**Visit note: panel builder, coupler for patch panels**

The customer fits patch panels and wall plates in offices. He wants a Cat5e RJ45 keystone coupler: a cord plugs in at each end, joined pin for pin, pin 1 to pin 1. Some will lie loose as cord joiners. Volume is 500,000 a year. Factory cost should stay under €0.80.

**Must fit**
- Panel 1.5 to 1.6 mm thick, hole 14.7 mm wide and 19.3 to 19.9 mm high, ports at 18 mm centres.
- IEC 60603-7 plugs: body 11.68 x 6.6 mm, tab shoulder 5.89 mm behind the front, eight blades at 1.02 mm. Blade tops are nominally 6.02 mm above the underside.
- Openings 11.91 x 6.83 mm within 0.15, tab notches 6.30 and 4.06 mm wide, catch 2.4 mm behind the face. Tabs face down at both ends.

**Limits**
- Length 36 mm, height 25 mm over everything, mass 6 g.

**Use**
- Goes in from behind by hand with 30 N at most. One finger lets it go again, without tools and with the neighbours in place.
- Either cord may be pulled with 50 N for a minute, in the panel or loose.
- A latched plug may move 1.1 mm along its axis at most.
- 750 matings. At least 0.98 N on every contact, with any plug that the standard allows.

**Electrical**
- Near-end crosstalk loss of 43 dB or more at 100 MHz between all pairs, plugs in.
- 0.3 A in all eight wires at once, or 1.5 A in any single one.
- 1,000 V between neighbouring wires for a minute.

**Environment**
- Dry rooms, -10 to +60 °C. Fire class UL 94 V-0.

**Design reasoning**

**What the brief fixes**

The plug and the panel set most outside sizes. The free space is small: 25 mm of height less a 19.9 mm hole leaves 5.1 mm for everything that grips above and below. The 36 mm of length gives each end 18 mm for a plug and its contacts. The loads are a 50 N cord pull, the bending of the panel grip, and the lift of each contact by its blade.

**Getting pin 1 to pin 1**

With both tabs down, the two sockets face away from each other, so pin 1 in front lies opposite pin 8 behind. The eight lines must cross over.

Eight wires bent from socket to socket are the cheapest way. But lines 3 and 4, and 5 and 6, run side by side through the plugs and the wires, and I expect only about 30 dB against the 43 asked. So each socket gets its own eight contacts, soldered to a small FR4 board that crosses the lines. The contacts couple about 6 nH between pairs 3-6 and 4-5. The board's copper, not in the model yet, is to run 3 over 5 and 4 over 6, which would couple about 9 nH the other way and also work against the plugs. I estimate 49 dB. Two copper layers do this, and the cost aim rules out more.

The board is 11.9 x 24 x 0.8 mm and lies above both sockets. The contact tails alternate between two rows 1.9 mm apart, which leaves 1.34 mm between the 0.7 mm holes of a row. One row at 1.02 mm pitch would leave 0.32 mm for two solder rings and their gap.

**A contact that fits in 18 mm**

The blade lifts the contact about 1.2 mm, some 7.8 mm behind the face. Take a straight arm of the same 0.50 x 0.45 mm section. To stay at 550 MPa it needs √(1.5 x 110,000 x 0.45 x 1.2 / 550) = 12.7 mm behind the blade. Two of those need 41 mm of length, and each gives only 0.73 N.

So the contact is a C. It drops from the board, runs back under it, turns round behind the plug and comes forward at 8 degrees. The whole C flexes. I estimate 1.4 to 1.6 N with a nominal plug. At the half turn, 1.51 N on a lever of about 8 mm gives 12.1 Nmm. The strip is widened there to 0.72 mm, so the stress is 12.1 / 0.0243 = 500 MPa. At the arm's 0.50 mm it would be 720 MPa, over the 690 MPa yield of spring-temper phosphor bronze. The widening leaves 0.30 mm of air between neighbours. The two sets of contacts stay 0.65 mm apart, back to back.

Each tip rises at 40 degrees in front of the board's end and rides in a comb slot 0.56 mm wide. The slots lean 13 degrees, following the tip's swing, so it stays in its slot when lifted.

**Splitting the body**

The shoulders that catch the plug's tab are undercuts when seen from the face, so a one-piece body can't be cored from its mouths. Two halves split lengthwise would put a seam through both openings, where 0.15 mm counts. I split the body across, 15 mm behind the front face. Each mould then opens along the length, and steel from the joint side forms shoulders, board guides and comb. There are no slides, which serves the cost aim.

This asks for 0.5 degree of draft, 0.25 in the sockets, and for edges that lean at least 3 degrees where the two mould halves shut on each other. The sockets hold 11.91 x 6.83 mm at the plug stops and open to 11.98 x 6.90 at the face, before the 0.3 mm chamfer.

A solid body with only the sockets cut out would weigh about 6,000 mm³ x 1.15 mg = 6.9 g. With rooms above, below and between the sockets, and outer walls of mostly 1.2 to 1.4 mm, both housings come to about 3.6 g.

The material is black PC-ABS V0. It comes in grades for the fire class and stretches to about 4% before it yields. Flame-retardant polycarbonate would also do, at a higher price. The front face has a shallow label recess.

**Gripping the panel**

A fixed ramp under the front housing hooks over the hole's lower edge, and the coupler then swings level until a latch snaps over the upper edge. Two side ribs, 16.4 mm over both, stop it against the panel's back. Hook and ribs are 1.7 mm apart for a panel of up to 1.6.

In a 19.3 mm hole the latch's hook must sink 1.45 mm. If the 1.5 mm arm were the spring, with 7.7 mm from root to hook, its strain would be 1.5 x 1.5 x 1.45 / 7.7² = 5.5%, which is past yield. A 0.8 mm arm still gives 2.9%. So the latch stands on the rear housing, with its gussets over a window in the roof, and the roof behind the root bends. I estimate 6 N at the hook and about 2% strain. The front housing's roof stops the hook after about 1.8 mm, so a finger can't bend it much further.

The nose's blunt tip is only 0.5 mm high. It swings about the hole's lower rear edge, 4.0 mm behind it and 18.75 mm below, on a radius of 19.17 mm. That just passes a 19.3 mm hole. The hook's holding face is undercut by 10 degrees, so that it doesn't become a ramp when the latch leans under a pull.

**Closing the joint**

Clips would have to share a 1.2 mm side wall with their keepers, and would leave play. I weld the housings ultrasonically instead. A tongue 0.5 mm long on the rear housing's sides and bottom enters a rebate in the front one, and a ridge on its end melts. The weld is about 41 x 0.5 mm, so 50 N gives 2.4 MPa on average. The roof stays unwelded because of the latch's window. The price is that the coupler can't be opened for repair.

**Making and assembling**

Eight million contacts a year call for progressive dies, one for each tail row. The strip's inside bend radius is 1.375 mm, three thicknesses. Nickel and a thin gold flash go all over, and thick gold only on a stripe where the blade wipes; this serves the cost aim too. The board is etched, with plated holes. No finished parts are bought.

1. Set the eight long contacts in the board from below, then the eight short ones between them, hold all sixteen in a slotted jig and solder the tails.
2. Push this insert into the front housing from the joint side. The board is about 5 mm into its guides before the pointed tips reach the comb.
3. Push on the rear housing and weld.
4. Test continuity, insulation and crosstalk.

**Check against the brief**

- Length 32.7 mm of 36, height 22.1 mm of 25 over hook and ramp: met.
- Ports at 18 mm: met, with 1.6 mm between neighbouring ribs.
- Mass: met at about 4.9 g of 6 (housings 3.6, contacts 0.9, board 0.4, rounded).
- Panel and hole: not shown for the width. The body leaves only 0.09 mm of the hole's 14.7 mm, before any tolerance on moulding or punching. Both have to be settled, or the body made narrower. The hook still overlaps a 19.9 mm hole by about 0.85 mm. In a 19.3 mm hole the latch stays bent by about 0.45 mm, so its grip may relax with time; the panel pull has to be tested after ageing at 60 °C too.
- Openings within 0.15 mm: to be tested. The sockets have 0.25 degree of draft, the most that the standard allows. They open by 2 x 8.5 x tan 0.25° = 0.07 mm, which leaves 0.08 mm for moulding. The 0.5 degree of the other walls would use all of it at the face. The price is that the sockets' cores need a finer polish to let go.
- Notches and catch depth: met, drawn at 6.30 and 4.06 mm wide and 2.4 mm deep.
- Tabs down at both ends: met, as the rear socket is the front one turned about the vertical.
- Pin 1 to pin 1: missed so far, as the model's board has no copper yet. The course, width and spacing of its eight lines on the two layers have to be worked out, for the crosstalk, the 1.5 A and the 1,000 V. Every coupler is then tested for it.
- Plug play: met, 8.5 - (2.4 + 5.89) = 0.21 mm for the nominal plug, which leaves 0.89 mm for plugs with a shorter shoulder.
- Contact force: to be tested, first with the lowest blade on the shortest shoulder. A strip of 0.46 mm, and 0.66 mm at the half turn, would give an estimated 0.95 N there and miss the 0.98. So the strip is 9% wider between the board and the plug, at 0.50 and 0.72 mm, but not at tail and tip, which have no room to spare in their holes and slots. Nearly all the flexing is in the wider part, so the contact is about 8% stiffer and gives 0.95 x 1.08 = 1.03 N at the same stress. But a strip only 0.01 mm thin gives 1.03 x (0.44 / 0.45)³ = 0.96 N and misses, so before release the strip must be held to at most 0.006 mm under its thickness, or the arm made flatter when free. The 0.30 mm of air left between neighbours is for the 1,000 V test to cover. The highest blade, forced up, leaves a set of about 0.02 mm.
- Push-in force: to be tested. I estimate 13 N at a friction of 0.3 and 27 N at 0.5. Above about 0.53 the nose sticks and a finger must press the latch; if the test shows that, the nose needs a flatter slope.
- Release by finger: to be tested with the neighbours in place, estimated at up to 10 N behind the panel.
- 50 N pull: to be tested, on weld and panel grip. With its open roof, the joint is weaker against a sideways push on the rear plug.
- Crosstalk: open, as the 49 dB is an estimate for copper still to be drawn. All pairs are then to be tested with plugs in, and the copper may need trimming.
- Current: to be tested. All eight at 0.3 A lose about 8 x 0.3² x 0.045 = 0.03 W. The 1.5 A is for one wire at a time, which then loses 1.5² x 0.045 = 0.10 W. The copper has to be sized to keep to that 0.045 ohm.
- 1,000 V, 750 matings, temperature range: to be tested.
- V-0: depends on a housing grade, still to be chosen, that is rated for walls this thin, with 0.6 mm at the weld's rebate and 0.46 mm or less in the comb's teeth; the board's laminate is to be ordered to the same class.
- Cost: not costed, so nothing shows the €0.80 yet. Moulds, parts, plating and assembly have to be priced at 500,000 a year. Moulds without slides, the two-layer board, the gold stripe and the screwless joint serve it.

A six-way phone plug would overbend contacts 1 and 8. The buyer has to be asked whether such plugs will be pushed in; if so, the contacts must be changed to bear it.

design.py (build123d, millimetres) builds the pieces and their assembly, and ends with product, the parts list, where each made piece names the folder of its shop programs. Its other words: bodies: what moves as one, the first standing still; joins: how the copies of a body hold; flexible: thin and springy; stops: copies that meet at the end of a range; order: each copy with the way it comes from, and how far; show: about six seconds of the product at work; stands: false if it is held, hung or bolted down; mounted: what a wall, door or bench holds; limbs: a latch, tab or flap that bends as part of its piece; yearly: how many are made in a year; spec: the ratings, loads, sizes and flows of such a product; tools: tool points with their payload.

FILE: design.py
"""Cat5e RJ45 keystone coupler: two housings welded together round a circuit board with eight contacts at each end.

y runs from the front face to the rear face; heights are from the body's axis.
"""
from math import radians, tan

from build123d import *


# Body
LENGTH, SEAM = 32.7, 15.0
WIDTH, HEIGHT, CORNER = 14.7, 16.2, 0.4  # at the seam; with the draft the keystone face is 14.5 x 16 less 0.06, and clears a hole of 14.7
LABEL_W, LABEL_H, LABEL_Z, LABEL_DEPTH = 11.1, 3.1, 5.5, 0.3
DRAFT, SOCKET_DRAFT = 0.5, 0.25  # the standard allows no more in the sockets
SHUT_OFF = 3  # the least lean of an edge along which the mould's halves shut on each other
BITE = 0.3  # how far an added feature reaches into its wall
LEAN, SOCKET_LEAN, SHUT_LEAN, MIDDLE = tan(radians(DRAFT)), tan(radians(SOCKET_DRAFT)), tan(radians(SHUT_OFF)), LENGTH / 2

# Socket: RJ45 jack to IEC 60603-7, notch down, depths from its own face
SOCKET_W, SOCKET_H, FLOOR = 11.91, 6.83, -4.1  # at the plug stops
TAB_W, STEP, NOTCH_W, NOTCH_LIP = 6.3, -5.7, 4.06, -7.5
NOTCH_FLOOR, LIP_L = -6.8, 1.6
CATCH, MOUTH_CHAMFER = 2.4, 0.3
STOP, STOP_GAP, STOP_H = 8.5, 6.6, 2.0  # the plug's nose passes between the stops
REAR_LIP = -6.9
PINS, PITCH = 8, 1.02
ROOF = FLOOR + SOCKET_H

# Rooms behind the socket, by their sizes at the catch, and the comb for the contacts' tips
FACE_WALL, SHELF, BAY = 1.4, 1.2, 10.0  # the socket ends at the bay
ROOM_W, CEILING, LANE_W, GUIDE_SPAN = 12.0, 6.65, 8.4, 10.5
COMB_LEAN, TOOTH, SLOT_W, SLOT_MOUTH, SLOT_LEAD = 13, 0.9, 0.56, 0.82, 0.25  # teeth this thin fill no higher

# Board: it lies over both sockets, crosses the eight lines over and cancels their crosstalk
BOARD_W, BOARD_L, BOARD_T, BOARD_R, BOARD_UNDER = 11.9, 24.0, 0.8, 0.5, 5.0
BOARD_PLAY, FUNNEL_H, FUNNEL_L = 0.1, 0.6, 1.5  # play under it and along it, and the lead-in of its guides
LONG_ROW, SHORT_ROW, HOLE_D = 8.2, 10.1, 0.7  # the rows lie each side of the line of a blade's force, which spares the solder
BOARD_TOP, BOARD_STOP = BOARD_UNDER + BOARD_T, (LENGTH - BOARD_L - BOARD_PLAY) / 2

# Contact: a C of spring-temper strip. A plug's blade lifts it with 1 to 2 N at 18 to 23 degrees
CONTACT_W, CONTACT_T, BEND_R = 0.46, 0.45, 1.6  # radius on the centre line, over 3 thicknesses inside
BACK, BACK_W, WIDE_FROM, WIDE_TO = 15.8, 0.72, 13.2, 13.8  # depth of the C's back, which is wider behind the plug, where it bends most
ARM_W, ARM_FROM, ARM_TO = 0.5, 10.5, 10.8  # from the plug to the C's back; tail and tip stay narrow, for their holes and slots
SLOPE, LEAD_IN = 8, 32  # the arm's angle when free, and how much steeper its tip is, which rises in front of the board's end
TAIL, LEG, ARM, TIP = 1.3, 0.2, 9.4, 2.6  # the straights
POINT_W, POINT_L = 0.2, 0.3  # the tip finds its slot

# Ultrasonic weld: a tongue along the sides and the bottom of the seam, with an energy director on its end
LIP, SPIGOT_L, SPIGOT_PLAY, MELT = 0.6, 0.5, 0.03, 0.1
DIRECTOR_W, DIRECTOR_H, DIRECTOR_ANGLE = 0.5, 0.35, 60

# Keystone mount: a panel of 1.5 or 1.6, its hole 14.7 x 19.3 to 19.9, lies between the hooks and the ribs
HOOK, PANEL_GAP = 8.1, 1.7
RIB_SPAN, RIB_L, RIB_H = 16.4, 1.5, 7.7
RAMP_W, RAMP_H, RAMP_LAND = 7.2, 1.3, 0.6
RAMP_L = 3.2
WITNESS, STRIP_FLARE, TONGUE = 0.03, 4, 3  # parting strips behind ribs and ramp: depth, flare, and their steel's height
LATCH_W, LATCH_UNDER, LATCH_T, LATCH_R = 10.5, 10.2, 1.5, 1.7
LATCH_TIP, HOOK_H, HOOK_LAND = 5.7, 1.0, 0.2
LATCH_TIP_H, NOSE_R = 0.5, 8  # the blunt tip passes under the hole's edge as the coupler swings in; the nose is crowned
HOOK_UNDERCUT = 10  # its face doesn't turn into a ramp when the latch leans under a pull
ROOT_FRONT, ROOT_BACK, ROOT_R, GUSSET = 15.8, 19.1, 1.0, 1.1
# The gussets hang over a window, so that the roof behind it is the spring: 6 N at the hook sink it 1.45, at a strain of 2%
WINDOW_W, WINDOW_END, WINDOW_R = 11.5, 20.4, 0.75  # this wide at the seam; its sides lean in, for the mould to shut
ROOT_W, ROOT_TOE = 7.9, 0.5  # the root's foot on that roof, and the radius of its corners
LATCH_SWING = 8.9  # until its nose meets the roof: the hook sinks 1.8, of which a hole of 19.3 needs 1.45
LATCH_TOP, ROOT_WALL = LATCH_UNDER + LATCH_T, ROOT_BACK - LATCH_T
# The parting on the latch's sides, in y and z: it rises from the window's ends along the root, and slants up the arm
ROOT_UNDER = HEIGHT / 2 - (WINDOW_END - SEAM) * LEAN + (WINDOW_END - ROOT_BACK) * SHUT_LEAN
ROOT_PARTING = [(y, ROOT_UNDER + (ROOT_BACK - y) * SHUT_LEAN) for y in (ROOT_BACK, ROOT_FRONT)]
ARM_PARTING = [(ROOT_FRONT, 10.0), (HOOK - HOOK_LAND, LATCH_TOP)]

AXIS = HEIGHT / 2 + RAMP_H
PIN_X = [(pin - (PINS - 1) / 2) * PITCH for pin in range(PINS)]  # pins 1 to 8 in front, 8 to 1 behind
ROW_X = {SHORT_ROW: PIN_X[0::2], LONG_ROW: PIN_X[1::2]}


def contact_moves(row):
    """From a contact's tail to its tip: each bend, and the straight after it."""
    return [(90, BACK - row - 2 * BEND_R), (-90 - SLOPE, LEG), (-90, ARM), (-LEAD_IN, TIP)]


def contact_places(row):
    """Four in the front socket, and four in the rear one."""
    return [Location((x, y, AXIS), (0, 0, turn)) for y, turn in ((0, 0), (LENGTH, 180)) for x in ROW_X[row]]


def across(y):
    """The plane across the body at y, drawn in x and z. A negative amount extrudes to the rear."""
    return Plane.XZ.offset(-y)


def band(width, low, high, mode=Mode.ADD):
    """A centred rectangle between two heights, in the open sketch."""
    with Locations((0, (low + high) / 2)):
        Rectangle(width, high - low, mode=mode)


def turned(shape):
    """From the front socket's place to the rear one's, which is upright too"""
    return Pos(0, LENGTH, 0) * Rot(0, 0, 180) * shape


def socket_room():
    """The room of the plug's body, from the face to the bay."""
    flare = STOP * SOCKET_LEAN
    with BuildPart() as room:
        with BuildSketch(across(0)):
            band(SOCKET_W + 2 * flare, FLOOR - flare, ROOF + flare)
        extrude(amount=-BAY, taper=SOCKET_DRAFT)
    return room.part


def wedges():
    """Where the rooms for the contacts and the plug's tab open into the socket: the edges of rails and ledges lean apart"""
    with BuildPart() as rooms:
        for start, width, wall, depth, out in ((FACE_WALL, LANE_W, ROOF, BITE, 1), (CATCH, TAB_W, FLOOR, FLOOR - STEP, -1)):
            for y in (start, BAY):
                flare = (y - start) * SHUT_LEAN
                in_socket, in_wall = flare - (STOP - start) * SOCKET_LEAN, depth + (y - start) * LEAN
                with BuildSketch(across(y)):
                    band(width + 2 * flare, *sorted((wall - out * in_socket, wall + out * in_wall)))
            loft()
    return rooms.part


def parting_strips():
    """The rooms behind the two ribs and the ramp, which graze the walls and widen toward the seam."""
    rooms, rib_back = [], HOOK + PANEL_GAP + RIB_L
    for start, width, wall, turn in ((rib_back, RIB_H, WIDTH / 2, 90), (rib_back, RIB_H, WIDTH / 2, -90), (HOOK, RAMP_W, HEIGHT / 2, 180)):
        floor = wall - (SEAM - start) * LEAN - WITNESS
        with BuildPart() as room:
            for y in (start, SEAM):
                flare = (y - start) * tan(radians(STRIP_FLARE))
                with BuildSketch(across(y)):
                    band(width + 2 * flare, floor - (y - start) * LEAN, wall + TONGUE + flare)
            loft()
        rooms.append(room.part.rotate(Axis.Y, turn))
    return rooms


def window(top_lean):
    """The opening in the rear roof under the latch's gussets. Its two round ends reach past the root, to free its foot"""
    with BuildPart() as room:
        with BuildSketch(Plane.XY.offset(CEILING)) as plan:
            end = WINDOW_W / 2 - (WINDOW_END - SEAM) * SHUT_LEAN
            Polygon((0, SEAM), (WINDOW_W / 2, SEAM), (end, WINDOW_END), (ROOT_W / 2, WINDOW_END), (ROOT_W / 2, ROOT_WALL), (0, ROOT_WALL), align=None)
            fillet(plan.vertices().group_by(Axis.Y)[-1], WINDOW_R)
            fillet(plan.vertices().sort_by_distance((ROOT_W / 2, ROOT_WALL))[0], ROOT_TOE)
            mirror(about=Plane.YZ)
        extrude(amount=HEIGHT / 2)
        split(bisect_by=Plane((0, ROOT_BACK, ROOT_UNDER), z_dir=(0, top_lean, 1)), keep=Keep.BOTTOM)
    return room.part


def comb():
    """A slot for each contact's tip, behind the face wall. It leans as the tip swings, which stays 0.6 deep in it at any lift"""
    with BuildPart() as part:
        with BuildSketch(Location((0, FACE_WALL, ROOF), (-COMB_LEAN, 0, 0))):
            band(LANE_W + 2 * BITE, BITE - FACE_WALL, TOOTH)
            side = [(SLOT_W / 2, 0), (SLOT_W / 2, TOOTH - SLOT_LEAD), (SLOT_MOUTH / 2, TOOTH)]
            with Locations([(x, 0) for x in PIN_X]):
                Polygon(*side, *[(-x, y) for x, y in reversed(side)], align=None, mode=Mode.SUBTRACT)
        extrude(amount=CEILING - ROOF + 2 * BITE)
        add(socket_room() - wedges(), mode=Mode.SUBTRACT)
    return part.part


def shell(length, lip):
    """What both housings share: one RJ45 socket, from its face at y = 0 to the seam."""
    with BuildPart() as part:
        with BuildSketch(across(length)):
            Rectangle(WIDTH, HEIGHT)
        extrude(amount=length, taper=DRAFT)
        fillet(part.edges().group_by(Axis.Y)[1], CORNER)

        # Mouth: the plug's body, then the stepped notch whose shoulders catch its tab
        add(socket_room(), mode=Mode.SUBTRACT)
        with BuildSketch(across(0)):
            band(TAB_W, STEP, 0)
            band(NOTCH_W, NOTCH_FLOOR, 0)
        extrude(amount=-CATCH, mode=Mode.SUBTRACT)
        with BuildSketch(Plane.YZ):
            Polygon((0, NOTCH_FLOOR), (0, lip), (LIP_L, NOTCH_FLOOR), align=None)
        extrude(amount=NOTCH_W / 2, both=True, mode=Mode.SUBTRACT)
        mouth = part.faces().sort_by(Axis.Y)[0].inner_wires()[0]
        chamfer(mouth.edges().sort_by(Axis.Z)[1:], MOUTH_CHAMFER)

        # Plug stops, between the ledges and the side walls
        with BuildSketch(across(STOP)):
            band(SOCKET_W + 2 * BITE, FLOOR - BITE, FLOOR + STOP_H)
            Rectangle(STOP_GAP, HEIGHT, mode=Mode.SUBTRACT)
        extrude(amount=STOP - BAY, taper=-DRAFT)

        # Rooms cored from the joint side; they leave a guide under and over each edge of the board
        for start, width, gap, low, high in (
            (FACE_WALL, ROOM_W, GUIDE_SPAN, ROOF + SHELF, CEILING),  # over the rails
            (FACE_WALL, LANE_W, 0, ROOF - BITE, CEILING),  # for the contacts
            (BOARD_STOP, ROOM_W, 0, BOARD_UNDER - BOARD_PLAY, BOARD_TOP),  # for the board
            (CATCH, ROOM_W, 0, NOTCH_FLOOR, FLOOR - SHELF),  # under the ledges
            (BAY, ROOM_W, 0, NOTCH_FLOOR, CEILING),  # between the sockets
        ):
            grown = (start - CATCH) * LEAN
            with BuildSketch(across(start)):
                band(width + 2 * grown, low - grown, high + grown)
                if gap:
                    Rectangle(gap, HEIGHT, mode=Mode.SUBTRACT)
            extrude(amount=start - length, taper=-DRAFT, mode=Mode.SUBTRACT)
        with BuildSketch(Plane.YZ):
            Polygon((BAY, BOARD_UNDER - FUNNEL_H), (BAY, BOARD_TOP + FUNNEL_H), (BAY - FUNNEL_L, BOARD_TOP), (BAY - FUNNEL_L, BOARD_UNDER), align=None)
        extrude(amount=GUIDE_SPAN / 2, both=True, mode=Mode.SUBTRACT)
        add(wedges(), mode=Mode.SUBTRACT)
        add(comb())
    return part.part


def make_front_housing():
    with BuildPart() as part:
        add(shell(SEAM, NOTCH_LIP))
        with BuildSketch(across(0)):
            with Locations((0, LABEL_Z)):
                RectangleRounded(LABEL_W, LABEL_H, CORNER)
        extrude(amount=-LABEL_DEPTH, mode=Mode.SUBTRACT)

        # Keystone stop ribs and fixed ramp
        with BuildSketch(across(HOOK + PANEL_GAP)):
            Rectangle(RIB_SPAN, RIB_H)
            Rectangle(WIDTH - 2 * BITE, RIB_H, mode=Mode.SUBTRACT)
        extrude(amount=-RIB_L)
        with BuildSketch(Plane.YZ):
            base = BITE - HEIGHT / 2
            Polygon((HOOK, base), (HOOK - RAMP_L, base), (HOOK - RAMP_LAND, -AXIS), (HOOK, -AXIS), align=None)
        extrude(amount=RAMP_W / 2, both=True)
        add(parting_strips(), mode=Mode.SUBTRACT)

        # Rebate for the weld's tongue
        with BuildSketch(across(SEAM)):
            band(WIDTH - 2 * LIP, LIP - HEIGHT / 2, CEILING)
        extrude(amount=SPIGOT_L + MELT, mode=Mode.SUBTRACT)
    return part.part


def latch():
    """The keystone's springy latch: it stands behind the seam and reaches over the front housing."""
    foot, throat = HEIGHT / 2 - BITE, HOOK - HOOK_H * tan(radians(HOOK_UNDERCUT))
    outer = (ROOT_BACK, LATCH_TOP - (ROOT_BACK - HOOK) * LEAN)
    inner = (ROOT_FRONT, LATCH_UNDER - (ROOT_FRONT - LATCH_TIP) * LEAN)
    with BuildPart() as part:
        with BuildSketch(Plane.YZ) as side:
            with BuildLine():
                back = Polyline((LATCH_TIP, LATCH_UNDER + LATCH_TIP_H), (LATCH_TIP, LATCH_UNDER), inner, (ROOT_FRONT, foot), (ROOT_BACK, foot), outer,
                                (throat, LATCH_TOP), (HOOK, LATCH_TOP + HOOK_H), (HOOK - HOOK_LAND, LATCH_TOP + HOOK_H))
                RadiusArc(back @ 0, back @ 1, NOSE_R)
            make_face()
            for corner, radius in ((outer, LATCH_R), (inner, ROOT_R)):
                fillet(side.vertices().sort_by_distance(corner)[0], radius)
        extrude(amount=LATCH_W / 2, both=True)

        # The sides draft both ways from the parting
        for y, z in ((ROOT_BACK, 0), *ROOT_PARTING, *ARM_PARTING, (HOOK - HOOK_LAND, HEIGHT)):
            with BuildSketch(Location((0, y, z))):
                end = LATCH_W / 2 - LENGTH * LEAN
                Polygon((end, -LENGTH), (LATCH_W / 2, 0), (end, LENGTH), (-end, LENGTH), (-LATCH_W / 2, 0), (-end, -LENGTH), align=None)
        loft(ruled=True, mode=Mode.INTERSECT)

        # Two pockets leave three gussets in the root
        with BuildSketch(across(ROOT_WALL)):
            with GridLocations((LATCH_W - GUSSET) / 2, 0, 2, 1):
                band((LATCH_W - 3 * GUSSET) / 2, foot, LATCH_UNDER - (ROOT_WALL - LATCH_TIP) * LEAN)
        extrude(amount=ROOT_WALL - SEAM, mode=Mode.SUBTRACT)
    return part.part


def make_rear_housing():
    with BuildPart() as part:
        add(turned(shell(LENGTH - SEAM, REAR_LIP)))
        add(latch())
        with BuildSketch(Plane.YZ):
            roof = HEIGHT / 2 - (ROOT_BACK + ROOT_TOE - SEAM) * LEAN
            with Locations((ROOT_BACK, roof)):
                Rectangle(2 * ROOT_TOE, 2 * ROOT_TOE)
            with Locations((ROOT_BACK + ROOT_TOE, roof + ROOT_TOE)):
                Circle(ROOT_TOE, mode=Mode.SUBTRACT)
        extrude(amount=ROOT_W / 2, both=True)
        add(window(LEAN), mode=Mode.SUBTRACT)

        # The weld's tongue, and its energy director as moulded, before it melts into the rebate's floor
        edge, grown = LIP + SPIGOT_PLAY, (LENGTH - SEAM - CATCH) * LEAN
        with BuildSketch(across(SEAM)):
            band(WIDTH - 2 * edge, edge - HEIGHT / 2, CEILING - SPIGOT_PLAY)
            band(ROOM_W + 2 * grown, NOTCH_FLOOR - grown, HEIGHT, Mode.SUBTRACT)
        extrude(amount=SPIGOT_L)
        with BuildSketch(across(SEAM - SPIGOT_L)):
            band(WIDTH - 2 * edge, edge - HEIGHT / 2, CEILING - SPIGOT_PLAY)
            band(WIDTH - 2 * (edge + DIRECTOR_W), edge + DIRECTOR_W - HEIGHT / 2, HEIGHT, Mode.SUBTRACT)
        extrude(amount=DIRECTOR_H, taper=DIRECTOR_ANGLE / 2)
    return part.part


def make_board():
    """The bare board about the middle of its underside, with a hole for each contact's tail"""
    with BuildPart() as part:
        with BuildSketch():
            RectangleRounded(BOARD_W, BOARD_L, BOARD_R)
            with Locations([(x, end * (MIDDLE - row)) for row in ROW_X for x in ROW_X[row] for end in (-1, 1)]):
                Circle(HOLE_D / 2, mode=Mode.SUBTRACT)
        extrude(amount=BOARD_T)
    return part.part


def contact_line(row):
    """A contact's centre line: down from the board, back along it, round the C, and forward through the plug's way."""
    with BuildLine(Plane.YZ) as path:
        leg = Line((row, BOARD_UNDER + TAIL), (row, BOARD_UNDER))
        for angle, straight in contact_moves(row):
            bend = JernArc(leg @ 1, leg % 1, BEND_R, angle)
            leg = PolarLine(bend @ 1, straight, direction=bend % 1)
    return path.wire()


def contact(row):
    """A front contact, free of the plug, whose tail stands in that row"""
    path = contact_line(row)
    with BuildPart() as part:
        with BuildSketch(Location((0, row, BOARD_UNDER + TAIL))):
            Rectangle(BACK_W, CONTACT_T)
        sweep(path=path)
        with BuildSketch():
            tip = part.part.bounding_box().min.Y
            Polygon((0, tip), (POINT_W / 2, tip), (CONTACT_W / 2, tip + POINT_L), (CONTACT_W / 2, ARM_FROM),
                    (ARM_W / 2, ARM_TO), (ARM_W / 2, WIDE_FROM),
                    (BACK_W / 2, WIDE_TO), (BACK_W / 2, MIDDLE), (0, MIDDLE), align=None)
            mirror(about=Plane.YZ)
        extrude(amount=HEIGHT, both=True, mode=Mode.INTERSECT)
    return part.part


def make_long_contact():
    return contact(LONG_ROW)


def make_short_contact():
    return contact(SHORT_ROW)


if __name__ == "__main__":
    body, long_contact, short_contact = Location((0, 0, AXIS)), make_long_contact(), make_short_contact()
    assembly = Compound(children=[
        body * make_front_housing(),  # Front housing-1
        body * make_rear_housing(),  # Rear housing-1
        Location((0, MIDDLE, AXIS + BOARD_UNDER)) * make_board(),  # Board-1
        *[place * long_contact for place in contact_places(LONG_ROW)],  # Long contact
        *[place * short_contact for place in contact_places(SHORT_ROW)],  # Short contact
    ])

CONTACTS = [f"{kind} contact-{copy + 1}" for kind in ("Long", "Short") for copy in range(PINS)]

product = {
    "name": "Cat5e RJ45 keystone coupler",
    "yearly": 500000,
    "pieces": {
        "Front housing": {"folder": "front_housing", "material": "PC-ABS V0", "finish": "black plastic"},
        "Rear housing": {"folder": "rear_housing", "material": "PC-ABS V0", "finish": "black plastic"},
        "Board": {"folder": "board", "material": "FR4", "finish": "green plastic"},
        "Long contact": {"folder": "long_contact", "material": "phosphor bronze", "finish": "gold", "flexible": True},
        "Short contact": {"folder": "short_contact", "material": "phosphor bronze", "finish": "gold", "flexible": True},
    },
    "bodies": {"frame": ["Front housing-1", "Rear housing-1", "Board-1", *CONTACTS]},
    "joins": [["Rear housing-1", "Front housing-1", "weld"], *[[name, "Board-1", "solder"] for name in CONTACTS]],  # the weld is ultrasonic
    "limbs": [{"name": "latch", "of": "Rear housing-1", "box": [[-LATCH_W, 0, HEIGHT / 2], [LATCH_W, LENGTH, HEIGHT]],
               "at": [0, ROOT_BACK, AXIS + HEIGHT / 2], "axis": [1, 0, 0], "range": [0, LATCH_SWING]}],
    "stops": [{"joint": "latch", "at": LATCH_SWING, "between": ["latch", "Front housing-1"]}],
    "order": [
        {"put": ["Front housing-1"]},
        # A slotted jig holds the contacts' height and pitch while their tails are soldered
        {"group": "insert", "steps": [{"put": ["Board-1"]}, {"put": CONTACTS[:PINS], "from": [0, 0, -1], "travel": 5},
                                      {"put": CONTACTS[PINS:], "from": [0, 0, -1], "travel": 5}]},
        {"put": ["@insert"], "from": [0, 1, 0], "travel": 15},
        {"put": ["Rear housing-1"], "from": [0, 1, 0], "travel": 25},
    ],
    "show": [{"move": {"latch": LATCH_SWING}, "seconds": 2}, {"move": {"latch": 0}, "seconds": 0.5},
             {"move": {"latch": LATCH_SWING}, "seconds": 2}, {"move": {"latch": 0}, "seconds": 1.5}],
    "stands": False,
    "mounted": ["Front housing-1"],  # the panel also bears on the rear housing's latch
    "spec": {
        "size": [LENGTH, RIB_SPAN, None], "grams": 4,
        "mates": [["Front housing-1", "RJ45 jack"], ["Rear housing-1", "RJ45 jack"], ["Front housing-1", "keystone jack"]],
        # With the latch pressed it is first tilted back by 6 degrees and lifted off its ramp, then pulled
        "swap": {"pull": [0, 1, 0], "grip": "Rear housing-1", "release": "latch", "tools": False},
        # The pull on a cord that IEC 60603-7 asks for one minute, at the shoulders that catch the plug
        "loads": [{"on": "Rear housing-1", "newtons": 50, "way": [0, 1, 0], "at": [0, LENGTH - CATCH, AXIS + STEP]}],
        "amps": {name: 1.5 for name in CONTACTS},
    },
}
